**Hand-over note: delivery AGV with a touchscreen mast**

I visited a maker of mobile robots who sells from a catalogue to labs, colleges and small workshops. They want a driverless carrier. Someone sets cartons on its flat deck and picks a destination on a screen that can be used standing, and it drives there unattended. They expect to sell 200 a year at a middle price. Buyers do their own repairs with hand tools.

**Load**
- 100 kg, mostly in 400 mm long cartons.
- Free deck area at least 550 x 380 mm, no higher than 400 mm, rim included.

**Size**
- At most 800 long, 520 wide and 1,050 mm high.
- Under 65 kg empty, so that two people can lift it off a pallet.
- It must turn round in a 1.2 m aisle.

**Duty**
- Indoors on dry, hard floors, IP20. No tape or wires in the floor.
- 1 m/s on the level, starts on 5% ramps, and crosses 5 mm sills, all fully loaded.
- An 8-hour shift on one charge, driving half the time.
- Stops within 10 mm of a station.

**Charging**
- It must use the maker's present dock: two sprung plungers 50 mm apart, 180 mm above the floor, with an infrared beacon beside them.
- It must also charge from a plug-in charger.

**People**
- It shares corridors with staff and students, so it must stop for them by itself, ahead and astern.
- An emergency stop within reach from either side.
- One person must be able to push a stopped robot out of the way.
- Buyers' safety officers will ask for ISO 3691-4.

People will lean on the mast and drop boxes against it. It should still look tidy in a corridor: no cables outside.

The designer's answer:

**What the brief asks in newtons**

I size for 60 kg empty and 160 kg gross.
- Starting up a 5% ramp takes 78 N for the slope, 48 N for 0.3 m/s² and about 47 N of rolling drag: 173 N.
- A 5 mm sill is the hardest case, because the small wheels meet it first.
- The deck must take 1,000 N of cartons standing right at its rear edge.

**1. Turning in the aisle: drive wheels on the midline**

Two wheels steer by their difference in speed. The bumper's corner then lies 400 mm from the turning centre, so the robot turns in an 800 mm circle. With the drive axle 243 mm further back, the far corner would sweep a circle of about 1.25 m, too wide for the aisle. Four swivel castors at 243 mm ahead and behind, 260 mm apart, carry the ends.

**2. Torque without length: hub motors**

The battery stands low between the wheels, which keeps the deck at 323 mm. That leaves 62 mm between battery tub and tyre on each side, too short for an in-line gearmotor. I choose bought 146 mm hub motors of 7 N m rated and 14 N m peak.
- Ramp: 173 N x 0.073 m / 2 = 6.3 N m each, within the rating.
- Speed: 790 deg/s gives 1.0 m/s.
- Sill: a 63 mm front castor needs a push of 0.64 times its load (17.0 / 26.5 mm). Peak torque pushes 384 N, so the front pair may carry about 600 N from rest.

**3. Keeping eight wheels on the floor: sprung rockers**

With eight rigid wheels, a hollow under the axle would leave the drive tyres spinning. Each motor therefore sits in a trailing arm, 105 mm behind its pivot, with a 10 N/mm spring 150 mm behind the pivot.
- Empty, the spring gives 90 N, so 90 x 150 / 105 = 129 N at the tyre. With the drive's own weight that is about 160 N.
- The castors are sprung too. A full load sinks the frame 8 mm and adds about 114 N of spring force, which brings the tyre to as much as 325 N. Grip grows with load.
- The pivot lies 60 mm above the floor, 52 under a full load, and 105 ahead of the axle, so forward thrust adds about half of itself to the tyre load. Braking takes as much away: loaded, 54 N of about 325 at full brake. Empty, it would be 63 N of 160, so the tyres slide before the brakes give their full force. At a grip of 0.3 they still give 82 N, which stops 60 kg from 1 m/s down the ramp in 0.57 m, no further than a loaded robot.

The arm is milled 6061. It turns on a 12 mm pin between two 6 mm cheeks, reamed in line after welding. A rubber buffer and a rubber pad end its travel.

**4. A frame that fits round the wheels: welded sheet**

There are 50 mm between the battery and the motor's brake. A bolted frame of 40 mm aluminium profile beside the battery would leave 10 mm of that for a 28 mm arm. Instead, two 3 mm S235 bulkheads at 137 mm from the axle are joined by the battery tub, two side plates and the top plate. Castor trays with ribs stand out from them.

Two 40 x 20 x 1.5 tubes carry the deck. With 1,000 N of cartons against the rear rim, 480 N lies beyond the bulkhead at a mean 96 mm. That is 23 N m per tube and about 13 N/mm². Turned across, cartons 180 mm deep put all 1,000 N at 102 mm: 58 N/mm² even if one tube took it all, against S235's 235.

**5. Seeing people: a slot across the nose**

A laser scanner finds the way without floor marks and also guards it. On top of the mast it would look over trolleys and stacked boxes, so it looks out of a 46 mm slot about 230 mm up, where it meets people's legs. It doesn't see what lies lower. The slot's back wall hides the rear 120 degrees. Two ultrasonic safety sensors watch the tail, and backing is held to 0.1 m/s.

The spring-applied brakes, 8 N m each, give 219 N. Down the ramp that leaves 141 N, so the robot stops from 1 m/s in 0.57 m plus 0.2 m of delay. The scanner's field reaches 1.4 m. Pressure-sensing bumpers at both ends guard the last creep. A safety relay drops two contactors and the brakes.

**6. A mast that takes a shove**

Push a loaded robot's mast fore or aft with more than 266 N (219 N of brake and 47 N of drag), and the brakes slip and it rolls away, so that is the mast's load. An empty robot gives way sooner, by tipping. The mast's thin shell stands on a 100 x 30 x 3 tube inside. 266 N at the screen's middle, 834 mm up, bends the tube by 129 N m at its lower screw holes, 348 mm up: about 21 N/mm² of S235's 235. A steel fork under the plate ties the tube's foot to a cross tube. The 7 inch screen leans back 25 degrees for someone standing.

With stop buttons in the tail's sides alone, 220 mm above the floor, a standing person would have to stoop. So a second pair sits in the mast's sides, 756 mm up. The mast reaches its full width below the screen, which gives them a flat seat.

**7. A shift of energy, and the dock**

A 25.6 V, 40 Ah lithium iron phosphate pack gives 1,024 Wh. 90% of that at a mean 110 W lasts 8.4 h. The dock contacts are 24 mm discs, because a loaded robot sits 8 mm lower. About 7.5 mm of sideways error then remains on the disc's flat face, so the beacon must guide the last stretch.

**8. Cables and access**

Motor leads leave through the hollow shafts and loop under the battery. Most power leads run left of the battery, most signals and the servo driver's leads right, through rubber grommets. The leads of the screen and the upper stop buttons climb inside the mast tube. The nose cover unplugs at two connectors; the tail's at one, plus two antenna couplers. Six screws free a deck door over battery, switchgear and control board.

**Making, at 200 a year**

No part earns a die or mould.
- Frame: laser-cut and bent S235, sawn tube, welded in a jig, powder coated.
- Covers and mast: mostly 1.2 mm DC01, laser cut, rolled, welded, coated. Rolling asks that each sheet curve in one direction only.
- Deck, rim and door: 3 mm 5052, thick enough for countersunk M4 heads.
- Arms milled; pins, spring seats and contacts turned; charging flap printed in PA12.
- Bought: motors, castors, battery, scanner, screen, computer, servo driver, safety parts.

**Assembly**

1. Press nuts into the sheets, weld the frame, ream the cheeks, coat.
2. Lay the frame on its side. Fit rods, buffers and springs, then drive modules, pins and castors.
3. Lower the battery in and strap it down.
4. Fit both electronics shelves, the servo driver and the looms. Raise the scanner from below.
5. Plug in the nose and slide it on; slide on the tail and plug it in. Add centre panels and bumpers.
6. Screw down deck and door; slide the mast over its post.
7. Calibrate; test stops, fields, brakes and charging.

**Check against the brief**

- Size: met as drawn, 708 x 468 x 917 mm over bumpers and mast, of 800 x 520 x 1,050 allowed; to be checked again with the corner scanners, which have to stand out to see along the sides.
- Mass: 51 kg by a first estimate, about 58 kg by a fuller one, which leaves 7 kg for the changes below; to be weighed.
- Deck: met, 620 x 424 mm free for 550 x 380 asked, rim top at 335 mm of 400.
- Load: the deck tubes pass by calculation; deck, door and castor trays under 100 kg are to be tested.
- Leaning on the mast: missed when the robot is empty. With its rear castors turned inward it tips back at about 150 N on the screen (570 N x 221 mm / 834 mm), and sideways over a drive tyre at about 120 N. The tube passes by calculation. Its foot is held at two heights only 14.5 mm apart, so the welds there carry nearly 10 kN; these, and knocks from boxes, are to be tested. The mast needs a sprung joint at its foot, damped only on its return, that yields at 60 N on the screen (30 N m); while it swings, no push under about 210 N then tips the robot, however low ((570 N x 177 mm - 30 N m) / 330 mm). Its swing has to be tested with people leaning on it.
- Turning: met as drawn, 800 mm circle in a 1.2 m aisle; the scanner's turning field needs 1.0 m. Both change if the corner scanners stand out, and must then be worked out anew.
- Speed and ramp: 1.0 m/s by calculation, but with nothing in hand for a low battery; to be timed fully loaded, with a faster motor winding if it falls short. The ramp is met by calculation: 6.3 N m a wheel, and a start may use the 14 N m peak.
- 5 mm sill: partly missed. A full load against the mast would need an estimated 18 N m a wheel from rest, so it must arrive rolling at 0.1 m/s. A compact 100 kg still further forward may stick even then. So the controller takes every sill ahead at 0.2 m/s, with four times the energy, after backing off for a run-up if need be; to be tested.
- Shift: not shown. The 8.4 h rest on an estimated 110 W, and the corner scanners or an ageing battery may use up the 5% in hand; to be tested with them, and a larger pack fitted if it falls short.
- Stopping within 10 mm, and docking: to be tested.
- Plug-in charging: provided, under a side flap.
- Stopping for people: distances met by calculation for whatever reaches the scan plane. Astern too: from 0.1 m/s it stops in 26 mm, within the ultrasonic sensors' field of 250. Missed below the scan plane: ahead, a foot or a low box is found only by the bumper. Missed too beside the tail when it turns on the spot: the scanner can't see there, and only the tail's bumper finds a leg. Two safety scanners at opposite corners, just above the bumpers, must watch all round; the shift spares them only 5 W (922 Wh / 8 h = 115 W), so the battery may have to grow. ISO 3691-4 to be assessed.
- Emergency stops: met. There is one on each side of the tail, 220 mm above the floor, and one on each side of the mast, 756 mm up, within a standing person's reach.
- Pushing by hand: a key lifts the brakes, but only with the main switch on, and with charge left or a charger plugged in. Missed with a flat battery. The motors' brakes need a hand release, with a lever that springs back, low on the mast, where one person can hold it and push without bending the joint; it may cost room beside the arms.
- IP20: to be tested.
- No outside cables: met.
- Repairs: covers, drives, castors, battery and electronics come off with hand tools; to be tried.
- Price: not costed; to be worked out before release.

One more weak spot: a push of under 100 N on the screen lifts the load off the empty robot's front castors, and it leans back on its rear springs. Whether the mast joint's 60 N prevents this has still to be worked out; if not, the rear castors need stiffer springs.

The model that follows has no mast joint, corner scanners or hand release for the brakes yet, and I hold back its release for them. Still to be worked out are a spring and damper that fit the mast's foot, the scanners' cut-outs in covers, bumpers and frame, and the hand release's way past the arms.

design.py (build123d, millimetres) builds the pieces and their assembly, and ends with product, the parts list, where each made piece names the folder of its shop programs. Its other words: bodies: what moves as one, the first standing still; joins: how the copies of a body hold; joints: a tree, each at 0 in the pose drawn; stops: copies that meet at the end of a range; rolls: how it runs on the floor; springs: their two ends; cables: drawn only; order: each copy with the way it comes from, and how far; show: about six seconds of the product at work; along: threaded on before the wire is fixed; prop: only held or worked on; carries: the load of its use; yearly: how many are made in a year; spec: the ratings, loads, sizes and flows of such a product; drives: what moves each axis; tools: tool points with their payload. Part 1 of 4:

FILE: design.py
"""Delivery AGV with a touchscreen mast, 100 kg payload. The nose points to -x, the left side to -y."""
import math
from collections import Counter

from build123d import *


# Body
END, SIDE, CORNER_R = 340, 220, 50  # half length, half width, corner radius
SKIN = 1.2  # sheet gauge
EDGE_BREAK = 0.3  # on cut edges that a hand meets
SKIRT_Z, HEM_Z, TOP_Z = 67, 87, 320
SKIRT_X = 133  # the skirt reaches this far from the axle, the bumpers lie beyond
PANEL_X, SEAM = 92, 0.8
SLOT_X, SLOT_Z = -143, (207, 253)  # lidar slot
LEDGE, LEDGE_Z = 11, TOP_Z - 0.5  # the covers stay clear of the deck, so that no payload rests on them
COVER_PLAY = 0.5  # a side, over the frame's tabs; the screws draw the skin in
TAB_Y = SIDE - SKIN - COVER_PLAY
PANEL_SCREW_X, COVER_SCREW_X = 85, (127, 219)
LOW_SCREW_Z, HIGH_SCREW_Z = 121, 268
LIGHT_Z, LIGHT_X, LIGHT_Y = (298, 309), (222, 252), (134, 139)  # corner windows: lower edge, upper edge
LENS_T, LENS_LAP, LENS_TAPE, LED_T = 3, 6, (5, 0.5), 4
LENS_INSET, LENS_H = SKIN + LENS_TAPE[1], LIGHT_Z[1] - LIGHT_Z[0] + 2 * LENS_LAP
BUTTON_Y, BUTTON_Z = (102, 0, -102), 288.5
PANEL_HOLE = 22.5  # IEC 60947-5-1: 22.3 when coated
NOSE_SLOT_Y, NOSE_SLOT_Z = 10, 151.5
SIDE_HOLE, SIDE_HOLE_D = (-251.5, 157), 7
SOUND_Z, SOUND_PITCH, SOUND_RINGS, SOUND_HOLE = 213.5, 7.85, (6, 10, 16, 22, 26), 4.5
STOP_X, STOP_Z, CUP, CUP_DEEP, CUP_FLOOR = 191, 220, (78, 59), 27, 2
ANTENNA_X, ANTENNA_Z, ANTENNA, ANTENNA_PITCH, ANTENNA_FOOT = 170, 279.5, (124, 23, 12), 111, 2.5
FLAP_X, FLAP_Z, FLAP_W, FLAP_H, FLAP_DEEP, FLAP_WALL = -168.5, 170, 71, 64, (5.5, 14), 2
LID_W, LID_HINGE, LID_TIP = 56, (25.5, 3), (-26, 13)  # hinge and tip: height on the frame, distance from the cover
KNUCKLE_X, FLAP_PIN_L, FLAP_BROW = FLAP_W / 2 - FLAP_WALL - 0.4, 10, 3.5  # the open lid stops on the brow
FLAP_SCREWS, SOCKET_AT, SWITCH_AT = [(0, 3), (0, -21.5)], (-14, -13), (14, -13)  # under the flap
MAGNET, MAGNET_Z = (6, 3), 4  # holds the lid shut on the lower screw head
DOCK_Z, DOCK, DOCK_PITCH, DOCK_SCREW_PITCH = 180, (110, 36, 8), 50, 94  # at the rear, for the sprung plungers of a dock
DOCK_BOSS, DOCK_BOSS_H, DOCK_SINK, DOCK_FOOT, CONTACT_D, CONTACT_T, CONTACT_L = 14, 6, 2, 3, 24, 4, 24
DOCK_X = END - CONTACT_T + DOCK_SINK - DOCK[2]  # the contacts lie flush with the cover and leave the safety edge its whole stroke
SONAR_Y, BEACON_Y, SENSOR_D, RELEASE_Y, RELEASE_D, BARREL_L, BARREL_HEAD = 120, -78, 18, 78, 19, 28, (23, 9)  # beside the contacts
TAIL_FITTINGS = [(-SONAR_Y, SENSOR_D), (SONAR_Y, SENSOR_D), (BEACON_Y, SENSOR_D), (RELEASE_Y, RELEASE_D)]
TERMINAL_Z = -DOCK_BOSS_H - 3  # the terminal lies between two nuts, so that no plastic carries its clamping force

# Deck and cargo
DECK_T, DECK_INSET, RIM_H, RIM_X = 3, 5, 12, -290
DECK_Z = TOP_Z + DECK_T
DECK_SCREWS = [(x, s * y) for x, y in ((-321, 61), (-297, 61), (-312, 105), (-146, 180), (0, 180), (146, 180), (235, 180)) for s in (-1, 1)]
DOOR_X, DOOR_Y, DOOR_R = (-125, 305), 158, 25  # service door over battery, switchgear and board
DOOR_GAP, DOOR_CORD = 2, 3  # the seam squeezes a sponge cord by a third
DOOR_WINDOWS, DOOR_SCREWS = [(-108, 108), (145, 290)], [(x, y) for x in (-116, 118, 297) for y in (-100, 100)]
FINGER_X, FINGER_HOLE, PULL_D, PULL_DEEP, PULL_WALL = -78, 25, 44, 18, 2  # a cup closes the finger hole from below
CARTON, CARTON_X, CARTON_Y, CARTON_SKEW, TAPE = (400, 180, 285), 56, -18, -3, (32, 60, 0.2)

# Mast
MAST_Z, MAST_FRONT, MAST_BACK, KNEE_Z, LEAN = 330, -331, -292, 703, 25
HEAD_L, HEAD_DEEP, HEAD_R, FRONT_R, BACK_R = 236, 47, 20, 150, 260
STEM_Y, HEAD_Y, FLARE_Z, FLARE_R = 60, 120, (521, 696), (350, 250)  # upright again where the stop buttons sit
SCREEN_AT, GLASS, SCREEN_CASE = 145, (178, 112, 1.5), (168, 102, 28)
VESA = 75  # VESA MIS-D 75
CLAMP, CLAMP_T, SCREEN_PAD, SCREEN_SQUEEZE = (186, 90), 2, (8, 94, 3), 0.6
HATCH, HATCH_HOLE, HATCH_PITCH = (226, 152), (196, 132), (212, 108)
HATCH_DROP = 14  # so that a hand reaches the plug under the screen
POST, POST_WALL, POST_Z = (30, 100), 3, (301, 485)
DOUBLER_Z, DOUBLER_T, RIVET_NUT_HEAD, MAST_HOLE = (333, 481), 4, 0.6, 7  # the screws clamp skin and doubler on the nuts
POST_BACK = MAST_BACK - SKIN - DOUBLER_T - RIVET_NUT_HEAD
POST_X = POST_BACK - POST[0] / 2
MAST_SCREWS = [(y, z) for z in (348, 466) for y in (-32, 32)]

# Bumpers
BUMPER_X, BUMPER_Z, RAIL_H, RAIL_DEEP, RAIL_WALL, RAIL_MOUTH, EDGE_DEEP, EDGE_H = 152, 77.5, 17, 9, 1.5, 8.4, 13, 17
TONGUE_X, RAIL_SCREW_X, NOTCH_R = 138, 147.5, 3.5  # a screw through each end of the rail: the bumper comes off whole
PILOT_Y, PILOT_D, PILOT_L = 120, 5, 12  # two pins locate its middle in the hoop
OUTLET_Y, OUTLET_D, OUTLET_L = 30, 6, 8  # the safety edge's lead leaves at its back
OUTLET_HOLE = 11  # its M8 plug (IEC 61076-2-104, 10 across) passes the rail's lips, its back and the hoop

# Welded frame
PLATE, FRAME_INSET = 3, 8
FRAME_Y = SIDE - FRAME_INSET
BAY_X = 137  # half length of the drive bay
TRAY_Z, HOOP_Z = 103, 69
RIB_Y, RIB_L, RIB_H = 90, 160, (34, 12)  # height at root and tip
TUB_Y, TUB_Z, FLANGE_Y, FLANGE_Z = 92, 103, 144, 149
TAB_Z, TAB_H = (101, 235), 40
TAB_SCREWS = [(PANEL_SCREW_X, LOW_SCREW_Z), (PANEL_SCREW_X, HIGH_SCREW_Z), (COVER_SCREW_X[0], LOW_SCREW_Z)]
SIDE_PLATE_Y, SIDE_PLATE_TOP, DRIVER_PLATE_TOP = 210, 259, 274
FRAME_TOP = TOP_Z - PLATE
BEAM, BEAM_WALL, BEAM_Y, BEAM_X = (20, 40), 1.5, 160, (-305, 325)
CROSS, CROSS_WALL, PACKER_T = 20, 2, 6
PACKER_BACK, PACKER_Y = 6, (75, 58)  # width behind the post; half width at the cross tube and at the prongs' tips
CROSS_X = (POST_BACK + PACKER_BACK + CROSS / 2, BEAM_X[1] - 2 - CROSS / 2)
LOOM_Y, LOOM_Z, RISER_X, GROMMET_HOLE, GROMMET_BORE = 114, (179, 288, 234), 168, 36, 30
LOOM_WAYS = {-1: [(-1, 0), (1, 0), (1, 1)], 1: [(-1, 0), (1, 0), (1, 1), (1, 2)]}  # side and level of the grommets in the front and rear bulkhead
POWER_AT, NOSE_LOOM_AT, TAIL_LOOM_AT = (-160, 185), (72, LOOM_Z[1]), (-LOOM_Y, LOOM_Z[1])  # the covers plug in here
GX_D, GX_BACK, GX_FRONT, GX_RING, GX_TIP = 20, 8.5, 13, 5.5, 46  # GX20 connectors
COAX_Y, COAX_Z, COAX_D, COAX_ENDS = 142, 260, 6.35, (-10, 13)  # SMA couplers, 1/4-36
FILLER_T, FILLER_LAP = 2, 6

WHEEL_D, WHEEL_W, RIM_D, WHEEL_Y, TREADS = 146, 45, 120, 177, 30
AXLE_Z = WHEEL_D / 2
SHAFT_D, SHAFT_FLATS, STATOR_D, STACK, POLES, TEETH, BRAKE_D = 17, 14, 104, (-11, 13), 30, 27, 94
ARM_Y, ARM_W, ARM_Z, EYE_R = 117, 28, (-6.5, 20), 14
TAIL_X, TAIL_Z, POCKET_DEEP = (28, 62), 5, 3  # the low tail holds the spring in a pocket
PIVOT, DROOP, BUMP = (-105, -13), -3, 7  # pivot from the axle; degrees down and up
PIN_D, PIN_PLAY, PIN_HEAD, PIN_END, BUSH_D, BUSH_L = 12, 0.03, (17, 2.5), 4, 14, 12
CLIP_GROOVE = (11.5, 1.1)  # DIN 471 12 x 1
CHEEK_T, CHEEK_R, FORK_GAP = 6, 15, 30.6
FORK_W = FORK_GAP + 2 * CHEEK_T
PIN_GRIP = FORK_W + 0.8
CAP, CAP_PITCH, CAP_THREAD, SEAT_W = (46, 28, 10), 30, 14, 17.1
ROD_X, ROD_HOLE, THIN_NUT = 45, 18, (8, 13, 4)  # ISO 4035 M8
SPRING_WIRE, SPRING_D, SPRING_COILS, SPRING_FREE, SPRING_L = 2.8, 24, 6.5, 64, 55  # 10 N/mm; 90 N in the empty robot
SPRING_Z, POCKET_D = AXLE_Z + TAIL_Z - POCKET_DEEP, SPRING_D + 0.6
SPRING_SEAT_T, SPRING_SEAT_BORE, SPIGOT = 3, 8.5, (18, 4)
BUFFER_D, BUFFER_H, BUFFER_POST_L = 20, 15, 27
DROOP_Z = AXLE_Z + ARM_Z[0] - 8.5  # top of the rubber pad on which the rocker hangs when the robot is lifted
DROOP_PAD_BORE, DROOP_WASHER = 7, (8.4, 24, 2)  # ISO 7093 M8

# Castors
CASTOR_X, CASTOR_Y, CASTOR_PLATE, CASTOR_PITCH = 243, 130, (80, 80, 3), (64, 64)
TWIN_D, TWIN_W, TWIN_GAP, TWIN_TRAIL, TWIN_TURNS = 63, 22, 2, 18, (90, 0)
REAR_D, REAR_W, REAR_TRAIL = 75, 25, 22
TWIN_LEG, REAR_LEG = TWIN_W + TWIN_GAP / 2 + 2, REAR_W / 2 + 3.5  # from the middle of a fork to the middle of a leg
CASTOR_AXLE, CASTOR_TRAVEL, CASTOR_COIL, COIL_OUT, COIL_Z = 8, 8, (8.4, 11.6, 32), 7.7, 5  # a spring outside each leg presses the axle down

# Battery and electronics
BATTERY, BATTERY_PLUG, PAD_T, FOAM, FOAM_SQUEEZE = (195, 167.5, 179), 16, 3, (25, 150, 6), 2
BATTERY_X = -BATTERY_PLUG / 2  # pack and plug together stand under the middle of the top plate's window
BATTERY_Z = TUB_Z + PLATE + PAD_T
FOAM_Z = BATTERY_Z + BATTERY[2] - FOAM_SQUEEZE
STRAP_X, STRAP_W, STRAP_T, STRAP_SCREW_Y = 68, 25, 3, 104
LIDAR_X, LIDAR_Z, LIDAR_W, LIDAR_PITCH, BRACKET_T, BRACKET_Y, BRACKET_PITCH = -269, 161, 60, 44, 2, 34, (40, 98)
LIDAR_H, LIDAR_PLUGS = 45, (-11, 11)
SHELF_X, SHELF_Y, REAR_SHELF_Y, SHELF_T, SHELF_LIFT = (150, 325), 195, 142, 3, 40
SHELF_Z = TRAY_Z + PLATE + SHELF_LIFT + SHELF_T  # its top
SHELF_POSTS = {end: [(end * x, s * y) for x, y in rows for s in (-1, 1)] for end, rows in ((-1, ((175, 56), (316, 84))), (1, ((160, 52), (282, 52))))}
FOOT_T = 2  # mounting flanges of the cased units
COMPUTER_AT, COMPUTER, COMPUTER_PITCH = (-257, 121), (120, 104, 46), (132, 70)  # it lies across, with 65 behind it for plugs
RADIO_AT, RADIO, RADIO_PITCH = (-258, -72), (80, 56, 24), (92, 0)
CONVERTER_AT, STABILISER_AT, CONVERTER, CONVERTER_PITCH = (-258, -124), (-258, -171), (74, 46, 30), (86, 0)
DRIVER_Z, DRIVER, DRIVER_PITCH = 212, (124, 97, 31), (138, 60)  # behind the right centre panel
DIN_X, DIN_Y, DIN_L, DIN_PITCH, DIN = 228, -41.5, 198, 164, (35, 27, 7.5, 1)  # top-hat rail EN 60715
FUSES_Y, FUSES, CONTACTOR_Y, CONTACTOR, RELAY_Y, RELAY = -22.5, (80, 66, 60, 5), (-72, -104.5), (80, 32, 70, 2), 33.5, (90, 45, 100, 7)  # size and poles
DIODE_Y, DIODE = -130, (66, 18, 56, 2)
PRECHARGE_AT, DUMP_AT, RESISTOR, RESISTOR_PITCH, RESISTOR_LUG = (168, -100), (298, 85), (16, 50, 15), (21.4, 40), 10
BOARD_AT, BOARD, BOARD_PITCH, BOARD_LIFT = (215, 100), (120, 80, 1.6), (55, 70), 8
BOARD_HOLES = [(k * BOARD_PITCH[0], s * BOARD_PITCH[1] / 2) for k in (-1, 0, 1) for s in (-1, 1)]
BOARD_Z = SHELF_Z + BOARD_LIFT
MOTOR_CABLE, CLIP_X, CLIP_Y, CLIP_T, CLIP_DROP, CLIP_LIFT = 7, 112, 9.5, 3, 5.5, 15
CLIP_Z = TUB_Z - CLIP_LIFT
SPEAKER_CUT, SPEAKER_PITCH, SPEAKER_T = 73, 63, 0.8

# Holes for screws, by thread
CLEAR = {3: 3.4, 4: 4.5, 6: 6.6, 8: 9}
CLINCH_HOLE, RIVET_NUT_HOLE = {3: 4.2, 4: 5.4, 6: 8.7}, 9
SINK_D, SINK_HOLE = 9, 4.8  # ISO 10642 M4

UP = (Align.CENTER, Align.CENTER, Align.MIN)
SIDES = (-1, 1)  # left, right; or front, rear
SIN, COS = math.sin(math.radians(LEAN)), math.cos(math.radians(LEAN))
SCREEN_PLANE = Plane((MAST_FRONT + SCREEN_AT * SIN, 0, KNEE_Z + SCREEN_AT * COS), x_dir=(0, -1, 0), z_dir=(-COS, 0, SIN))
HATCH_PLANE = Plane(SCREEN_PLANE.from_local_coords((0, -HATCH_DROP, -HEAD_DEEP)), x_dir=(0, 1, 0), z_dir=(COS, 0, -SIN))
MAST_STOP = SCREEN_PLANE.from_local_coords((0, -76, -HEAD_DEEP / 2))  # the upper stop buttons' axis, just below the screen's case


# ---------------------------------------------------------------- features that many pieces share

def grid(pitch, at=(0, 0)):
    """The corners of a hole pattern; two holes if one pitch is 0."""
    return sorted({(at[0] + a * pitch[0] / 2, at[1] + b * pitch[1] / 2) for a in SIDES for b in SIDES})


def block(x, y, z, mode=Mode.ADD):
    """A box between limits."""
    with Locations((sum(x) / 2, sum(y) / 2, sum(z) / 2)):
        Box(abs(x[1] - x[0]), abs(y[1] - y[0]), abs(z[1] - z[0]), mode=mode)


def disc(d, z0, z1, mode=Mode.ADD):
    """A cylinder on the z axis between two heights."""
    with Locations((0, 0, (z0 + z1) / 2)):
        Cylinder(d / 2, abs(z1 - z0), mode=mode)


def hexagon(flats, z0, z1, mode=Mode.ADD):
    with BuildSketch(Plane.XY.offset(z0)) as outline:
        RegularPolygon(flats / 2, 6, major_radius=False)
    extrude(outline.sketch, amount=z1 - z0, mode=mode)


def holes(plane, points, d, reach=10):
    """Round holes that reach to both sides of a plane."""
    with BuildSketch(plane) as outline:
        with Locations(*points):
            Circle(d / 2)
    extrude(outline.sketch, amount=reach, both=True, mode=Mode.SUBTRACT)


def slots(plane, points, size, reach=10):
    with BuildSketch(plane) as outline:
        with Locations(*points):
            SlotOverall(*size)
    extrude(outline.sketch, amount=reach, both=True, mode=Mode.SUBTRACT)


def windows(plane, points, size, radius, reach=10):
    with BuildSketch(plane) as outline:
        with Locations(*points):
            RectangleRounded(size[0], size[1], radius)
    extrude(outline.sketch, amount=reach, both=True, mode=Mode.SUBTRACT)


def pad(size, radius, z0, z1):
    """A rounded rectangle between two heights."""
    with BuildSketch(Plane.XY.offset(z0)) as outline:
        RectangleRounded(size[0], size[1], radius)
    extrude(outline.sketch, amount=z1 - z0)


def profile(plane, corners):
    """A sketch through corners (u, v) or (u, v, fillet radius)."""
    area = sum(a[0] * b[1] - b[0] * a[1] for a, b in zip(corners, corners[1:] + corners[:1]))
    with BuildSketch(plane) as outline:
        Polygon(*[c[:2] for c in corners[::1 if area > 0 else -1]], align=None)
        for u, v, radius in (c for c in corners if len(c) == 3):
            fillet(outline.vertices().sort_by_distance((u, v, 0))[0], radius)
    return outline.sketch


def turned(corners, mode=Mode.ADD):
    """A body of revolution about z through corners (radius, z)."""
    revolve(profile(Plane.XZ, corners), Axis.Z, mode=mode)


def bent(plane, points, t):
    """The section of a sheet with square bends of inside radius t; points lie on its mid-line."""
    line = [Vector(*p) for p in points]
    ways = [(b - a).normalized() for a, b in zip(line, line[1:])]
    lefts = [Vector(-w.Y, w.X) for w in ways]
    faces = []
    for side in SIDES:
        face = [tuple(line[0] + lefts[0] * side * t / 2)[:2]]
        for k in range(1, len(ways)):
            corner = line[k] + (lefts[k - 1] + lefts[k]) * side * t / 2
            face.append((corner.X, corner.Y, t if ways[k].dot(lefts[k - 1]) * side > 0 else 2 * t))
        faces.append(face + [tuple(line[-1] + lefts[-1] * side * t / 2)[:2]])
    return profile(plane, faces[0] + faces[1][::-1])


def plan(z, inset, wall=None, x=(-END, END), y=(-SIDE, SIDE)):
    """The body's outline moved in by inset, or a band of it, within limits."""
    with BuildSketch(Plane.XY.offset(z)) as outline:
        RectangleRounded(2 * (END - inset), 2 * (SIDE - inset), CORNER_R - inset)
        if wall:
            RectangleRounded(2 * (END - inset - wall), 2 * (SIDE - inset - wall), CORNER_R - inset - wall, mode=Mode.SUBTRACT)
        with Locations((sum(x) / 2, sum(y) / 2)):
            Rectangle(abs(x[1] - x[0]), abs(y[1] - y[0]), mode=Mode.INTERSECT)
    return outline.sketch


def flank(side):
    """The outer face of the left (-1) or right side; its coordinates are x and z."""
    return Plane.XZ.offset(-side * SIDE)


def break_edges(sheet, t, size, where=lambda face, at: True, open_hole=0):
    """Chamfers a sheet's sides along its outline, its cut-outs and the holes of one diameter that stay open. A size of 0 leaves it as cut."""
    sides = sheet.faces().filter_by(lambda face: 2 * face.area > t * sum(e.length for e in face.edges()))
    borders = [(face, e) for face in sides for e in face.edges() if not e.is_closed or math.isclose(2 * e.radius, open_hole)]
    shared = Counter(e for _, e in borders)
    if size:
        chamfer([e for face, e in borders if shared[e] == 1 and where(face, e @ 0.5)], size)


def outside(face, at):
    return face.normal_at().dot(at) > 0


def open_to_hand(face, at):
    """A cover's outside but for the butt weld, and the inside of its lower edge."""
    return outside(face, at) and not math.isclose(at.Z, SLOT_Z[1]) or at.Z < HEM_Z + SKIN


# ---------------------------------------------------------------- welded frame

def bulkhead(end, edge):
    """The front (-1) or rear wall of the drive bay. Its four tabs carry covers and panels."""
    web, tab, tip = end * (BAY_X + PLATE / 2), TAB_Y - PLATE / 2, end * (PANEL_SCREW_X - 8)
    face = Plane.YZ.offset(web)
    with BuildPart() as wall:
        block((end * BAY_X, end * (BAY_X + PLATE)), (-FRAME_Y, FRAME_Y), (HOOP_Z, FRAME_TOP))
        for z in TAB_Z:
            extrude(bent(Plane.XY.offset(z), [(tip, -tab), (web, -tab), (web, tab), (tip, tab)], PLATE), amount=TAB_H)
        windows(face, [(s * BEAM_Y, FRAME_TOP) for s in SIDES], (BEAM[0] + 0.4, 2 * BEAM[1]), 1.5)
        windows(face, [(0, HOOP_Z - 10)], (120, 60), 10)  # arch for the motor cables
        holes(face, [(s * LOOM_Y, LOOM_Z[level]) for s, level in LOOM_WAYS[end]], GROMMET_HOLE)
        if end < 0:  # closed behind the lidar
            windows(face, [(0, 156)], (150, 70), 15)
            windows(face, grid((180, 0), (0, 233)), (84, 48), 15)
            holes(face, [POWER_AT, NOSE_LOOM_AT], GX_D + 0.4)
        else:
            windows(face, [(0, 223)], (150, 140), 15)
            holes(face, [TAIL_LOOM_AT], GX_D + 0.4)
            holes(face, grid((2 * COAX_Y, 0), (0, COAX_Z)), 6.8)
        for side in SIDES:
            holes(flank(side), [(end * x, z) for x, z in TAB_SCREWS], CLINCH_HOLE[4])
        break_edges(wall, PLATE, edge, lambda face, at: at.Z < TAB_Z[0] and abs(at.Y) < FRAME_Y - PLATE)  # lower edge and arch
    return wall.part


def make_front_bulkhead(edge=EDGE_BREAK):
    return bulkhead(-1, edge)


def make_rear_bulkhead(edge=EDGE_BREAK):
    return bulkhead(1, edge)


def make_slot_filler():
    """Closes the channel in the slot's floor through which the nose slides off past the lidar."""
    top, half = SLOT_Z[0] - SKIN - 1, LIDAR_W / 2 + FILLER_LAP
    with BuildPart() as filler:
        block((LIDAR_X + LIDAR_W / 2 + 3, -BAY_X - PLATE), (-half, half), (top - FILLER_T, top))
    return filler.part


def make_pivot_cheek():
    """Origin on the pivot. Two of them, welded to tub and front bulkhead and then reamed in line, carry a rocker's pin."""
    wall, top, low = -BAY_X - PIVOT[0], FLANGE_Z - AXLE_Z - PIVOT[1], HOOP_Z - AXLE_Z - PIVOT[1]
    with BuildPart() as cheek:
        extrude(profile(Plane.XZ, [(CHEEK_R, -CHEEK_R, CHEEK_R), (-10, -CHEEK_R, CHEEK_R), (wall, low), (wall, top), (0, top), (CHEEK_R, 20, 30)]), amount=CHEEK_T / 2, both=True)
        holes(Plane.XZ, [(0, 0)], PIN_D)
    return cheek.part


def make_battery_tub():
    """Carries the battery; the rockers' cheeks, springs and stops hang from its flanges."""
    wall, floor, top = TUB_Y - PLATE / 2, TUB_Z + PLATE / 2, FLANGE_Z + PLATE / 2
    flange = Plane.XY.offset(top)
    with BuildPart() as tub:
        extrude(bent(Plane.YZ, [(-FLANGE_Y, top), (-wall, top), (-wall, floor), (wall, floor), (wall, top), (FLANGE_Y, top)], PLATE), amount=BAY_X, both=True)
        holes(flange, grid((0, 2 * ARM_Y), (ROD_X, 0)), CLEAR[8])
        holes(flange, grid((0, 2 * ARM_Y)), CLEAR[6])
        holes(flange, grid((2 * STRAP_X, 2 * STRAP_SCREW_Y)), CLINCH_HOLE[4])
        holes(Plane.XY.offset(floor), [(CLIP_X, 0)], CLINCH_HOLE[4])
    return tub.part


def make_battery_stop():
    half, high = TUB_Y - PLATE - 0.2, 38
    with BuildPart() as stop:
        extrude(profile(Plane.YZ, [(5 - half, 0), (half - 5, 0), (half, 5), (half, high), (-half, high), (-half, 5)]), amount=PLATE / 2, both=True)
    return stop.part


def make_side_plate():
    """Ties the bulkheads outside the left wheel, and is the loudspeaker's baffle."""
    with BuildPart() as plate:
        block((-BAY_X, BAY_X), (0, PLATE), (HOOP_Z, SIDE_PLATE_TOP))
        windows(Plane.XZ, [(0, 129)], (200, 64), 15)
        windows(Plane.XZ, grid((170, 0), (0, SOUND_Z - 3)), (60, 56), 12)
        holes(Plane.XZ, [(0, SOUND_Z)], SPEAKER_CUT)
        holes(Plane.XZ, grid((SPEAKER_PITCH, SPEAKER_PITCH), (0, SOUND_Z)), 3)
    return plate.part


def make_driver_plate():
    """Ties the bulkheads outside the right wheel. The servo driver goes through it from outside."""
    with BuildPart() as plate:
        block((-BAY_X, BAY_X), (-PLATE, 0), (HOOP_Z, DRIVER_PLATE_TOP))
        windows(Plane.XZ, [(0, 120)], (220, 54), 15)
        windows(Plane.XZ, grid((204, 0), (0, DRIVER_Z - 2)), (40, 90), 12)
        windows(Plane.XZ, [(0, DRIVER_Z)], (DRIVER[0] + 1.5, DRIVER[1] + 1.5), 3)
        holes(Plane.XZ, grid(DRIVER_PITCH, (0, DRIVER_Z)), 4)
    return plate.part


def end_tray(end, edge=0):
    mid, tab = TRAY_Z + PLATE / 2, TAB_Y - PLATE / 2
    face = Plane.XY.offset(mid)
    with BuildPart() as tray:
        extrude(plan(TRAY_Z, FRAME_INSET, x=(end * (BAY_X + PLATE), end * END)), amount=PLATE)
        tabs = bent(Plane.YZ.offset(end * COVER_SCREW_X[1]), [(-tab, LOW_SCREW_Z + 9), (-tab, mid), (tab, mid), (tab, LOW_SCREW_Z + 9)], PLATE)
        extrude(tabs, amount=20, both=True)
        for side in SIDES:
            holes(flank(side), [(end * COVER_SCREW_X[1], LOW_SCREW_Z)], CLINCH_HOLE[4])
        holes(face, SHELF_POSTS[end], CLINCH_HOLE[4])
        holes(face, [(end * RISER_X, 0)], GROMMET_HOLE)
        holes(face, [p for s in SIDES for p in grid(CASTOR_PITCH, (end * CASTOR_X, s * CASTOR_Y))], CLINCH_HOLE[6])
        if end < 0:  # the lidar is raised through the front tray
            windows(face, [(LIDAR_X + 3, 0)], (LIDAR_W + 14, 2 * BRACKET_Y + 8), 4)
            holes(face, grid(BRACKET_PITCH, (LIDAR_X, 0)), CLINCH_HOLE[4])
            break_edges(tray, PLATE, edge, lambda face, at: math.hypot(at.X - LIDAR_X, at.Y) < LIDAR_W)
    return tray.part


def make_front_castor_tray(edge=EDGE_BREAK):
    return end_tray(-1, edge)


def make_rear_tray():
    return end_tray(1)


def make_tray_rib():
    """Origin in the corner of tray and bulkhead. It carries a castor's load into the tub's wall, with which it is in line."""
    root, tip = RIB_H
    with BuildPart() as rib:
        extrude(profile(Plane.XZ, [(5, 0), (RIB_L, 0), (RIB_L, tip), (RIB_L / 4, root), (0, root), (0, 5)]), amount=PLATE / 2, both=True)
    return rib.part


HOOP_FACE = Plane.YZ.offset(FRAME_INSET - END)


def rail_holes(screw):
    """The holes that a bumper rail and its hoop share."""
    for side in SIDES:
        holes(flank(side).offset(side * FRAME_INSET), [(-RAIL_SCREW_X, BUMPER_Z)], screw, 4)
    holes(HOOP_FACE, [(OUTLET_Y, BUMPER_Z)], OUTLET_HOLE, RAIL_DEEP + 1)


def make_bumper_hoop(edge=EDGE_BREAK):
    with BuildPart() as hoop:
        extrude(plan(HOOP_Z, FRAME_INSET, PLATE, x=(-END, -BAY_X - PLATE)), amount=TRAY_Z - HOOP_Z)
        rail_holes(CLINCH_HOLE[4])
        slots(HOOP_FACE, grid((2 * PILOT_Y, 0), (0, BUMPER_Z)), (PILOT_D + 5, PILOT_D + 0.6))
        break_edges(hoop, PLATE, edge, lambda face, at: math.isclose(at.Z, HOOP_Z))  # its other edges are welded
    return hoop.part


def tube(plane, size, wall, length):
    with BuildPart() as piece:
        with BuildSketch(plane):
            RectangleRounded(size[0], size[1], 2 * wall)
            RectangleRounded(size[0] - 2 * wall, size[1] - 2 * wall, wall, mode=Mode.SUBTRACT)
        extrude(amount=length)
    return piece.part


def make_deck_beam():
    return tube(Plane.YZ.offset(BEAM_X[0]), BEAM, BEAM_WALL, BEAM_X[1] - BEAM_X[0])


def make_cross_tube():
    half = BEAM_Y - BEAM[0] / 2
    return tube(Plane.XZ.offset(-half), (CROSS, CROSS), CROSS_WALL, 2 * half)


def make_mast_post():
    with BuildPart() as post:
        add(tube(Plane.XY.offset(POST_Z[0]), POST, POST_WALL, POST_Z[1] - POST_Z[0]))
        holes(Plane.YZ.offset(POST[0] / 2), MAST_SCREWS, RIVET_NUT_HOLE)
    return post.part


def post_notch(face):
    """Takes the mast post from ahead."""
    windows(face, [(POST_X - 10, 0)], (POST[0] + 20, POST[1] + 0.4), 2 * POST_WALL)


def make_post_packer():
    """A fork round the post's foot. It ties the post's back and side walls to the cross tube, which has to pass behind the deck's nuts."""
    face, (root, tip) = Plane.XY.offset(POST_Z[0]), PACKER_Y
    prong = [(POST_BACK + PACKER_BACK, root), (POST_BACK, root), (POST_BACK - POST[0] + 2 * POST_WALL, tip)]
    with BuildPart() as packer:
        extrude(profile(face, prong + [(x, -y) for x, y in prong[::-1]]), amount=PACKER_T)
        post_notch(face)
    return packer.part


def make_top_plate():
    face = Plane.XY.offset(FRAME_TOP)
    with BuildPart() as plate:
        pad((2 * (END - LEDGE - 1), 384), 25, FRAME_TOP, TOP_Z)
        for near, far in ((-260, -160), *DOOR_WINDOWS):  # the battery goes in through the middle one
            windows(face, [((near + far) / 2, 0)], (far - near, 2 * BEAM_Y - BEAM[0]), 15)
        post_notch(face)
        holes(face, DECK_SCREWS + DOOR_SCREWS, CLINCH_HOLE[4])
        holes(face, SHELF_POSTS[-1][2:], 16)  # a driver reaches the front shelf's screws
    return plate.part


# ---------------------------------------------------------------- covers and deck

def cover_wrap(end):
    """What the front (-1) and the rear cover share: the rolled wall, corner windows and screw slots."""
    with BuildPart() as wrap:
        extrude(plan(SKIRT_Z, 0, SKIN, x=(end * (PANEL_X + SEAM / 2), end * END)), amount=TOP_Z - SKIRT_Z)
        block((end * SKIRT_X, end * END), (-SIDE, SIDE), (SKIRT_Z, HEM_Z), Mode.SUBTRACT)
        (low, high), x, y = LIGHT_Z, END - CORNER_R - 10, SIDE - CORNER_R - 10
        for side in SIDES:
            block((end * x, end * END), (side * y, side * SIDE), LIGHT_Z, Mode.SUBTRACT)
            tail = profile(flank(side), [(end * LIGHT_X[0], low), (end * x, low), (end * x, high), (end * LIGHT_X[1], high)])
            nose = profile(Plane.YZ.offset(end * END), [(side * LIGHT_Y[0], low), (side * y, low), (side * y, high), (side * LIGHT_Y[1], high)])
            for tip in (tail, nose):
                extrude(tip, amount=5, both=True, mode=Mode.SUBTRACT)
            slots(flank(side), [(end * x, LOW_SCREW_Z) for x in COVER_SCREW_X], (10, 5))
    return wrap.part


def on_flap(point):
    return FLAP_X + point[0], FLAP_Z + point[1]


def make_front_cover(edge=EDGE_BREAK):
    with BuildPart() as cover:
        add(cover_wrap(-1))
        split(bisect_by=Plane.XY.offset(SLOT_Z[1]), keep=Keep.BOTTOM)
        block((-END, SLOT_X), (-SIDE, SIDE), SLOT_Z, Mode.SUBTRACT)
        slots(Plane.YZ.offset(-END), grid((2 * NOSE_SLOT_Y, 0), (0, NOSE_SLOT_Z)), (11, 3.5))
        for side in SIDES:
            holes(flank(side), [SIDE_HOLE], SIDE_HOLE_D)
        break_edges(cover, SKIN, edge, open_to_hand, SIDE_HOLE_D)
        holes(flank(-1), [on_flap(p) for p in FLAP_SCREWS], CLINCH_HOLE[3])
        holes(flank(-1), [on_flap(SOCKET_AT)], 16.4)
        windows(flank(-1), [on_flap(SWITCH_AT)], (13.2, 19.4), 0.3)
    return cover.part


def make_front_band(edge=EDGE_BREAK):
    # The front cover's part above the lidar slot: rolled apart, butt welded and ground flush
    with BuildPart() as band:
        add(cover_wrap(-1))
        split(bisect_by=Plane.XY.offset(SLOT_Z[1]), keep=Keep.TOP)
        holes(Plane.YZ.offset(-END), [(y, BUTTON_Z) for y in BUTTON_Y], PANEL_HOLE)
        break_edges(band, SKIN, edge, outside)
        extrude(plan(SLOT_Z[1], 0, SKIN, x=(SLOT_X, -PANEL_X - SEAM / 2 - edge)), amount=SKIN)  # the butt stays square
    return band.part


def make_rear_cover(edge=EDGE_BREAK):
    tail, port = Plane.YZ.offset(END), BARREL_HEAD[0] + 4
    with BuildPart() as cover:
        add(cover_wrap(1))
        for side in SIDES:
            slots(flank(side), [(STOP_X, STOP_Z)], CUP)
            holes(flank(side), grid((ANTENNA_PITCH, 0), (ANTENNA_X, ANTENNA_Z)), CLINCH_HOLE[3])
            holes(flank(side), [(ANTENNA_X, ANTENNA_Z)], 9)
        windows(tail, [(0, DOCK_Z)], (DOCK[0] + 4, DOCK[1] + 4), 8)
        holes(tail, [(y, DOCK_Z) for y, _ in TAIL_FITTINGS], port)
        break_edges(cover, SKIN, edge, open_to_hand, port)
    return cover.part


def make_slot_floor():
    """Floor and back wall of the lidar slot."""
    z, x = SLOT_Z[0] - SKIN / 2, SLOT_X + SKIN / 2
    with BuildPart() as floor:
        extrude(bent(Plane.XZ, [(-END, z), (x, z), (x, SLOT_Z[1])], SKIN), amount=SIDE, both=True)
        extrude(plan(SKIRT_Z, SKIN), amount=TOP_Z, mode=Mode.INTERSECT)
        windows(Plane.XY.offset(z), [(0, 0)], (LIDAR_W + 4 - 2 * LIDAR_X, LIDAR_W + 4), 3, 60)  # the lidar's pocket
    return floor.part


def make_slot_ceiling():
    with BuildPart() as ceiling:
        extrude(plan(SLOT_Z[1], SKIN, x=(-END, SLOT_X + SKIN)), amount=SKIN)
    return ceiling.part


def make_cover_ledge():
    with BuildPart() as ledge:
        extrude(plan(LEDGE_Z - SKIN, SKIN, LEDGE - SKIN, x=(-END, -PANEL_X - SEAM / 2)), amount=SKIN)
    return ledge.part


def make_stop_cup_wall():
    with BuildPart() as wall:
        with BuildSketch(Plane.XY.offset(-CUP_DEEP)):
            SlotOverall(CUP[0] + 2 * SKIN, CUP[1] + 2 * SKIN)
            SlotOverall(*CUP, mode=Mode.SUBTRACT)
            with Locations((0, CUP[1] / 2)):
                Rectangle(0.3, 10, mode=Mode.SUBTRACT)  # butt seam
        extrude(amount=CUP_DEEP - SKIN)
    return wall.part


def make_stop_cup_floor():
    with BuildPart() as floor:
        with BuildSketch(Plane.XY.offset(-CUP_DEEP - CUP_FLOOR)):
            SlotOverall(CUP[0] + 8, CUP[1] + 8)
            Circle(PANEL_HOLE / 2, mode=Mode.SUBTRACT)
        extrude(amount=CUP_FLOOR)
    return floor.part


def make_centre_panel(edge=EDGE_BREAK):
    y, top = -TAB_Y - SKIN / 2, LEDGE_Z - SKIN / 2
    with BuildPart() as panel:
        extrude(bent(Plane.YZ, [(y, SKIRT_Z), (y, top), (LEDGE - SIDE, top)], SKIN), amount=PANEL_X - SEAM / 2, both=True)
        with BuildSketch(flank(-1)):
            with Locations((0, SOUND_Z)):
                Circle(SOUND_HOLE / 2)
                for ring, count in enumerate(SOUND_RINGS, 1):
                    with PolarLocations(ring * SOUND_PITCH, count):
                        Circle(SOUND_HOLE / 2)
        extrude(amount=TAB_Y - SIDE, mode=Mode.SUBTRACT)
        slots(flank(-1), [(s * PANEL_SCREW_X, z) for s in SIDES for z in (LOW_SCREW_Z, HIGH_SCREW_Z)], (7.5, 5))
        break_edges(panel, SKIN, edge, open_to_hand, SOUND_HOLE)
    return panel.part


def corner_strip(inset, high, t, lap):
    """A strip behind a corner window, longer than it by lap at each end."""
    with BuildPart() as strip:
        extrude(plan(-high / 2, inset, t, x=(LIGHT_X[0] - lap, END), y=(LIGHT_Y[0] - lap, SIDE)), amount=high)
    return strip.part


def make_corner_lens():
    """Symmetric about its own mid-height, so that one piece fits all four corners."""
    return corner_strip(LENS_INSET, LENS_H, LENS_T, LENS_LAP)


def make_lens_tape():
    return corner_strip(SKIN, *LENS_TAPE, LENS_LAP)


def make_led_strip():
    return corner_strip(LENS_INSET + LENS_T, 10, LED_T, 0)


def door_outline(gap):
    with BuildSketch(Plane.XY.offset(TOP_Z)) as outline:
        with Locations((sum(DOOR_X) / 2, 0)):
            RectangleRounded(DOOR_X[1] - DOOR_X[0] + 2 * gap, 2 * (DOOR_Y + gap), DOOR_R + gap)
    return outline.sketch


def sink(points):
    with Locations(*[(x, y, DECK_Z) for x, y in points]):
        CounterSinkHole(SINK_HOLE / 2, SINK_D / 2, counter_sink_angle=90)


def make_deck(edge=EDGE_BREAK):
    with BuildPart() as deck:
        extrude(plan(TOP_Z, DECK_INSET), amount=DECK_T)
        windows(Plane.XY.offset(TOP_Z), [(POST_X, 0)], (POST[0] + 3, POST[1] + 3), 2 * POST_WALL)
        extrude(door_outline(DOOR_GAP), amount=DECK_T, mode=Mode.SUBTRACT)
        break_edges(deck, DECK_T, edge, outside)
        sink(DECK_SCREWS)
    return deck.part


def make_deck_door(edge=EDGE_BREAK):
    with BuildPart() as door:
        extrude(door_outline(0), amount=DECK_T)
        holes(Plane.XY.offset(TOP_Z), [(FINGER_X, 0)], FINGER_HOLE)  # a finger hooks under the door here
        break_edges(door, DECK_T, edge, open_hole=FINGER_HOLE)
        sink(DOOR_SCREWS)
    return door.part


def make_pull_cup():
    """Welded all round under the door's finger hole, so that nothing falls or runs in"""
    with BuildPart() as cup:
        disc(PULL_D, -PULL_DEEP, 0)
        disc(PULL_D - 2 * PULL_WALL, PULL_WALL - PULL_DEEP, 0, Mode.SUBTRACT)
    return cup.part


def make_door_seal():
    """Rolled into the seam round the door, down to the top plate; drawn free"""
    path = Pos(0, 0, DOOR_CORD / 2) * door_outline(DOOR_GAP / 2).wire()
    with BuildPart() as seal:
        with BuildSketch(Plane(path @ 0, z_dir=path % 0)):
            Circle(DOOR_CORD / 2)
        sweep(path=path)
    return seal.part


def make_deck_rim(edge=EDGE_BREAK):
    with BuildPart() as rim:
        extrude(plan(DECK_Z, DECK_INSET, DECK_T, x=(RIM_X, END)), amount=RIM_H)
        break_edges(rim, DECK_T, edge, lambda face, at: at.Z > DECK_Z + DECK_T)  # its foot is welded
    return rim.part


def round_the_nose(corners, start):
    """A section (outward from the hoop, up from the bumper's mid-line) carried round the nose."""
    x, radius = END - FRAME_INSET, CORNER_R - FRAME_INSET
    with BuildPart() as bar:
        with BuildLine(Plane.XY.offset(BUMPER_Z)) as path:
            FilletPolyline((-start, -FRAME_Y), (-x, -FRAME_Y), (-x, FRAME_Y), (-start, FRAME_Y), radius=radius)
        sweep(profile(Plane((-start, -FRAME_Y, BUMPER_Z), x_dir=(0, -1, 0), z_dir=(-1, 0, 0)), corners), path.wire())
    return bar.part


def both_halves(half):
    return half + [(c[0], -c[1], *c[2:]) for c in half[::-1]]


RAIL_SECTION = both_halves([(0, RAIL_H / 2), (RAIL_DEEP, RAIL_H / 2), (RAIL_DEEP, RAIL_MOUTH / 2), (RAIL_DEEP - RAIL_WALL, RAIL_MOUTH / 2),
                            (RAIL_DEEP - RAIL_WALL, RAIL_H / 2 - RAIL_WALL), (RAIL_WALL, RAIL_H / 2 - RAIL_WALL)])


def make_bumper_rail():
    with BuildPart() as rail:
        add(round_the_nose(RAIL_SECTION, TONGUE_X))
        notches = grid((0, 2 * (FRAME_Y + RAIL_WALL + RAIL_H)), (-TONGUE_X, 0))  # only the back runs on, as a tongue
        windows(Plane.XY.offset(BUMPER_Z), notches, (2 * (BUMPER_X - TONGUE_X), 2 * RAIL_H), NOTCH_R)
        rail_holes(5)
        holes(HOOP_FACE, grid((2 * PILOT_Y, 0), (0, BUMPER_Z)), PILOT_D, 4)
    return rail.part


def make_safety_edge():
    # Rubber switching edge whose barbed foot clips into the rail; hollow as sold, drawn solid
    neck, lip, tip = RAIL_MOUTH / 2, RAIL_DEEP - RAIL_WALL, RAIL_DEEP + EDGE_DEEP
    with BuildPart() as edge:
        add(round_the_nose(both_halves([(lip - 3, neck - 1), (lip, neck + 0.8), (lip, neck), (RAIL_DEEP, neck), (RAIL_DEEP, EDGE_H / 2, 2), (tip, EDGE_H / 2, 8)]), BUMPER_X))
        with Locations(HOOP_FACE.location * Pos(OUTLET_Y, BUMPER_Z)):
            disc(OUTLET_D, -lip, OUTLET_L)  # moulded sleeve round the lead
    return edge.part


def make_rail_pin():
    """Its ribbed collar bites into the rail; the head, which sinks in flush, is left out"""
    with BuildPart() as pin:
        disc(PILOT_D + 0.2, -RAIL_WALL, 0)
        turned([(0, 0), (PILOT_D / 2, 0), (PILOT_D / 2, 3 - PILOT_L), (PILOT_D / 2 - 1, -PILOT_L), (0, -PILOT_L)])
    return pin.part


def make_flap_frame():
    """Stands on the cover's face at z = 0, y up."""
    half = FLAP_H / 2
    with BuildPart() as frame:
        extrude(profile(Plane.YZ, [(-half, 0), (half, 0), (half, FLAP_DEEP[0], 1.5), (-half, FLAP_DEEP[1], 0.8)]), amount=FLAP_W / 2, both=True)
        inside = (FLAP_WALL - FLAP_W / 2, FLAP_W / 2 - FLAP_WALL)
        block(inside, (FLAP_WALL - half, half - FLAP_BROW), (FLAP_WALL, 20), Mode.SUBTRACT)
        block(inside, (12, half - FLAP_BROW), (0, 20), Mode.SUBTRACT)  # room for the knuckle
        holes(Plane.XY, FLAP_SCREWS, CLEAR[3])
        holes(Plane.XY, [SOCKET_AT], 21)
        windows(Plane.XY, [SWITCH_AT], (16.5, 22.5), 1)
        holes(Plane.YZ, [LID_HINGE], 2.4, FLAP_W)
    return frame.part


def make_flap_lid():
    with BuildPart() as lid:
        with BuildSketch(Plane.YZ):
            with BuildLine(mode=Mode.PRIVATE):
                bow = ThreePointArc(LID_HINGE, (0, 6.8), LID_TIP)
            SlotArc(bow, FLAP_WALL)
        extrude(amount=LID_W / 2, both=True)
        with Locations((0, *LID_HINGE)):
            Cylinder(2.4, 2 * KNUCKLE_X, rotation=(0, 90, 0))
        for x in (-LID_W / 2, LID_W / 2 - FLAP_WALL):  # cheeks, on which the shut lid rests
            cheek = profile(Plane.YZ.offset(x), [(LID_HINGE[0], 2.5), (8, FLAP_WALL), (LID_TIP[0] + 3, FLAP_WALL), LID_TIP, (4, 7.5), (LID_HINGE[0], 5)])
            extrude(cheek, amount=FLAP_WALL)
        for side in SIDES:
            holes(Plane.YZ.offset(side * KNUCKLE_X), [LID_HINGE], 2, 8.5)
        with Locations(FLAP_SCREWS[1]):
            disc(MAGNET[0] + 3, MAGNET_Z, 11.3)
            disc(MAGNET[0] + 0.3, MAGNET_Z, MAGNET_Z + MAGNET[1], Mode.SUBTRACT)
    return lid.part


def make_flap_magnet():
    with BuildPart() as magnet:
        disc(MAGNET[0], 0, MAGNET[1])
    return magnet.part

def make_dock_block():
    """Insulates the two dock contacts from the rear shelf"""
    with BuildPart() as dock:
        pad(DOCK, 6, 0, DOCK[2])
        with Locations(*grid((DOCK_PITCH, 0))):
            disc(DOCK_BOSS, -DOCK_BOSS_H, 0)
            disc(CONTACT_D + 0.4, DOCK[2] - DOCK_SINK, DOCK[2], Mode.SUBTRACT)
            Hole(CLEAR[6] / 2)
        with Locations(*grid((DOCK_SCREW_PITCH, 0))):
            disc(8, DOCK_FOOT, DOCK[2], Mode.SUBTRACT)
            Hole(CLEAR[3] / 2)
    return dock.part


def make_dock_contact():
    r = CONTACT_D / 2
    with BuildPart() as contact:
        turned([(0, -CONTACT_L), (2.3, -CONTACT_L), (3, 0.7 - CONTACT_L), (3, 0), (r, 0), (r, CONTACT_T - 1), (r - 1, CONTACT_T), (0, CONTACT_T)])
    return contact.part


# ---------------------------------------------------------------- mast

def mast_line(x, deep, radius):
    """Foot, knee and top of a face of the mast that rises at x and lies deep behind the head's front."""
    knee = KNEE_Z + ((x - MAST_FRONT) * COS - deep) / SIN
    top = (MAST_FRONT + (HEAD_L + 10) * SIN + deep * COS, KNEE_Z + (HEAD_L + 10) * COS - deep * SIN)
    return [(x, MAST_Z), (x, knee, radius), top]


MAST_LINES = [mast_line(MAST_FRONT, 0, FRONT_R), mast_line(MAST_FRONT + SKIN, SKIN, FRONT_R - SKIN),
              mast_line(MAST_BACK - SKIN, HEAD_DEEP - SKIN, BACK_R + SKIN), mast_line(MAST_BACK, HEAD_DEEP, BACK_R)]


def mast_outline(inset):
    """The mast's flared shape as seen from the front, with the head's round corners."""
    shift = inset * math.tan(math.atan2(HEAD_Y - STEM_Y, FLARE_Z[1] - FLARE_Z[0]) / 2)
    half = [(STEM_Y - inset, MAST_Z - 10), (STEM_Y - inset, FLARE_Z[0] + shift, FLARE_R[0] + inset),
            (HEAD_Y - inset, FLARE_Z[1] + shift, FLARE_R[1] - inset), (HEAD_Y - inset, KNEE_Z + 2 * HEAD_L)]
    top = Plane(SCREEN_PLANE.from_local_coords((0, HEAD_L - SCREEN_AT - inset)), z_dir=SCREEN_PLANE.y_dir)
    with BuildPart() as outline:
        extrude(profile(Plane.YZ.offset(MAST_FRONT - 5), half + [(-c[0], *c[1:]) for c in half[::-1]]), amount=170)
        split(bisect_by=top, keep=Keep.BOTTOM)
        fillet(outline.faces().sort_by(Axis.Z)[-1].edges().filter_by(Axis.Y, reverse=True), HEAD_R - inset)
    return outline.part


def mast_layer(k):
    """Adds the front skin (0), what lies between the skins (1) or the back skin (2)."""
    extrude(profile(Plane.XZ, MAST_LINES[k] + MAST_LINES[k + 1][::-1]), amount=HEAD_Y + 10, both=True)
    add(mast_outline(0), mode=Mode.INTERSECT)


def make_mast_front(edge=EDGE_BREAK):
    with BuildPart() as front:
        mast_layer(0)
        windows(SCREEN_PLANE, [(0, 0)], (SCREEN_CASE[0] + 1, SCREEN_CASE[1] + 1), 3)
        break_edges(front, SKIN, edge, lambda face, at: face.normal_at().X < 0)
    return front.part


def make_mast_band():
    """One strip: up one side, over the top and down the other."""
    with BuildPart() as band:
        mast_layer(1)
        add(mast_outline(SKIN), mode=Mode.SUBTRACT)
        holes(Plane.XZ, [(MAST_STOP.X, MAST_STOP.Z)], PANEL_HOLE, HEAD_Y + 10)  # a stop button on each side
    return band.part


def make_mast_back(edge=EDGE_BREAK):
    with BuildPart() as back:
        mast_layer(2)
        windows(HATCH_PLANE, [(0, 0)], HATCH_HOLE, 5)
        holes(HATCH_PLANE, grid(HATCH_PITCH), CLINCH_HOLE[3])
        holes(Plane.YZ.offset(MAST_BACK), MAST_SCREWS, MAST_HOLE)
        break_edges(back, SKIN, edge, lambda face, at: face.normal_at().X > 0)
    return back.part


def make_mast_doubler():
    """Leads a push on the mast from its sides into the four screws"""
    face = Plane.YZ.offset(MAST_BACK)
    with BuildPart() as doubler:
        block((MAST_BACK - SKIN - DOUBLER_T, MAST_BACK - SKIN), (SKIN - STEM_Y, STEM_Y - SKIN), DOUBLER_Z)
        windows(face, [(0, sum(DOUBLER_Z) / 2)], (80, 50), 15)
        holes(face, MAST_SCREWS, MAST_HOLE)
    return doubler.part


def make_mast_hatch(edge=EDGE_BREAK):
    with BuildPart() as hatch:
        pad(HATCH, 8, 0, SKIN)
        holes(Plane.XY, grid(HATCH_PITCH), 3.8)
        slots(Plane.XY, [(x, y) for x in (-45, 0, 45) for y in (-38, -30, 30, 38)], (36, 3))  # vents
        break_edges(hatch, SKIN, edge)
    return hatch.part


def make_screen_pad():
    with BuildPart() as strip:
        pad(SCREEN_PAD, 2, -SCREEN_PAD[2], 0)
    return strip.part


def make_screen_clamp():
    """Screwed to the screen's back; its legs squeeze two pads inside the mast"""
    x, z = (CLAMP[0] - CLAMP_T) / 2, -SCREEN_CASE[2] - CLAMP_T / 2
    toe = SCREEN_SQUEEZE - SKIN - SCREEN_PAD[2]
    with BuildPart() as clamp:
        extrude(bent(Plane.XZ, [(-x, toe), (-x, z), (x, z), (x, toe)], CLAMP_T), amount=CLAMP[1] / 2, both=True)
        holes(Plane.XY.offset(z), grid((VESA, VESA)), CLEAR[4])
        windows(Plane.XY.offset(z), [(0, 0)], (130, 50), 10)
    return clamp.part


# ---------------------------------------------------------------- suspension

def arm_outline():
    (x, z), (low, high), (step, tip) = PIVOT, ARM_Z, TAIL_X
    return profile(Plane.XZ, [(x - EYE_R, z - EYE_R, 13), (x + 12, z - EYE_R, 20), (x + 45, low, 30), (tip, low, 2), (tip, TAIL_Z, 2), (step, TAIL_Z, 9),
                              (step - 7, high, 3), (x + 50, high, 30), (x - EYE_R, z + EYE_R - 2, 13)])


def make_rocker_arm():
    """Origin on the motor's axle. The spring on its tail and the motor's forward torque press the tyre down; the same piece serves both sides."""
    low = ARM_Z[0]
    with BuildPart() as arm:
        extrude(arm_outline(), amount=ARM_W / 2, both=True)
        holes(Plane.XZ, [PIVOT], BUSH_D, ARM_W)
        chamfer(arm.edges().filter_by(GeomType.CIRCLE).filter_by(lambda e: abs(e.radius - BUSH_D / 2) < 0.01), 0.5)
        block((-SEAT_W / 2, SEAT_W / 2), (-ARM_W, ARM_W), (low, SHAFT_FLATS / 2), Mode.SUBTRACT)  # seat for the shaft's flats
        holes(Plane.XY, grid((CAP_PITCH, 0)), 5, 30)
        holes(Plane.XY.offset(low), grid((CAP_PITCH, 0)), 6, CAP_THREAD)
        holes(Plane.XY, [(ROD_X, 0)], ROD_HOLE, 30)
        holes(Plane.XY.offset(TAIL_Z), [(ROD_X, 0)], POCKET_D, POCKET_DEEP)
    return arm.part


def make_drive_spring():
    """Compression spring with closed and ground ends, as fitted in the empty robot."""
    return ring(SPRING_D - 2 * SPRING_WIRE, SPRING_D, 0, SPRING_L)


def make_spring_seat():
    """Centres the spring's upper end on the droop rod; two jammed nuts above it set the preload."""
    bore, rim, (spigot, deep) = SPRING_SEAT_BORE / 2, SPRING_D / 2, SPIGOT
    with BuildPart() as seat:
        turned([(bore, -deep), (spigot / 2 - 1, -deep), (spigot / 2, 1 - deep), (spigot / 2, 0), (rim, 0), (rim, SPRING_SEAT_T), (bore, SPRING_SEAT_T)])
    return seat.part


def make_droop_pad():
    """Its hole grips the rod's thread."""
    size = DROOP_WASHER[1]
    with BuildPart() as cushion:
        pad((size, size), 8, 0, PAD_T)
        Hole(DROOP_PAD_BORE / 2)
    return cushion.part


def make_droop_washer():
    return ring(*DROOP_WASHER[:2], 0, DROOP_WASHER[2])


def make_axle_cap():
    with BuildPart() as cap:
        pad(CAP, 4, -CAP[2], 0)
        holes(Plane.XY, grid((CAP_PITCH, 0)), CLEAR[6])
    return cap.part


def make_pivot_pin():
    r, head, groove, tip = (PIN_D - PIN_PLAY) / 2, PIN_HEAD[0] / 2, CLIP_GROOVE[0] / 2, PIN_GRIP + PIN_END
    with BuildPart() as pin:
        turned([(0, -PIN_HEAD[1]), (head, -PIN_HEAD[1]), (head, 0), (r, 0), (r, PIN_GRIP), (groove, PIN_GRIP), (groove, PIN_GRIP + CLIP_GROOVE[1]),
                (r, PIN_GRIP + CLIP_GROOVE[1]), (r, tip - 0.8), (r - 0.8, tip), (1.04, tip), (0, tip - 1.8)])
    return pin.part


def make_buffer_post():
    with BuildPart() as post:
        disc(BUFFER_D, 0, BUFFER_POST_L)
        chamfer(post.edges().filter_by(GeomType.CIRCLE), 0.5)
        Hole(3)
    return post.part


def make_rubber_buffer():
    with BuildPart() as buffer:
        turned([(0, -BUFFER_H), (BUFFER_D / 2, -BUFFER_H, 1), (BUFFER_D / 2, -2), (0, -2)])
    return buffer.part


def make_buffer_stud():
    with BuildPart() as stud:
        disc(BUFFER_D, -2, 0)
        disc(6, 0, 12)
    return stud.part
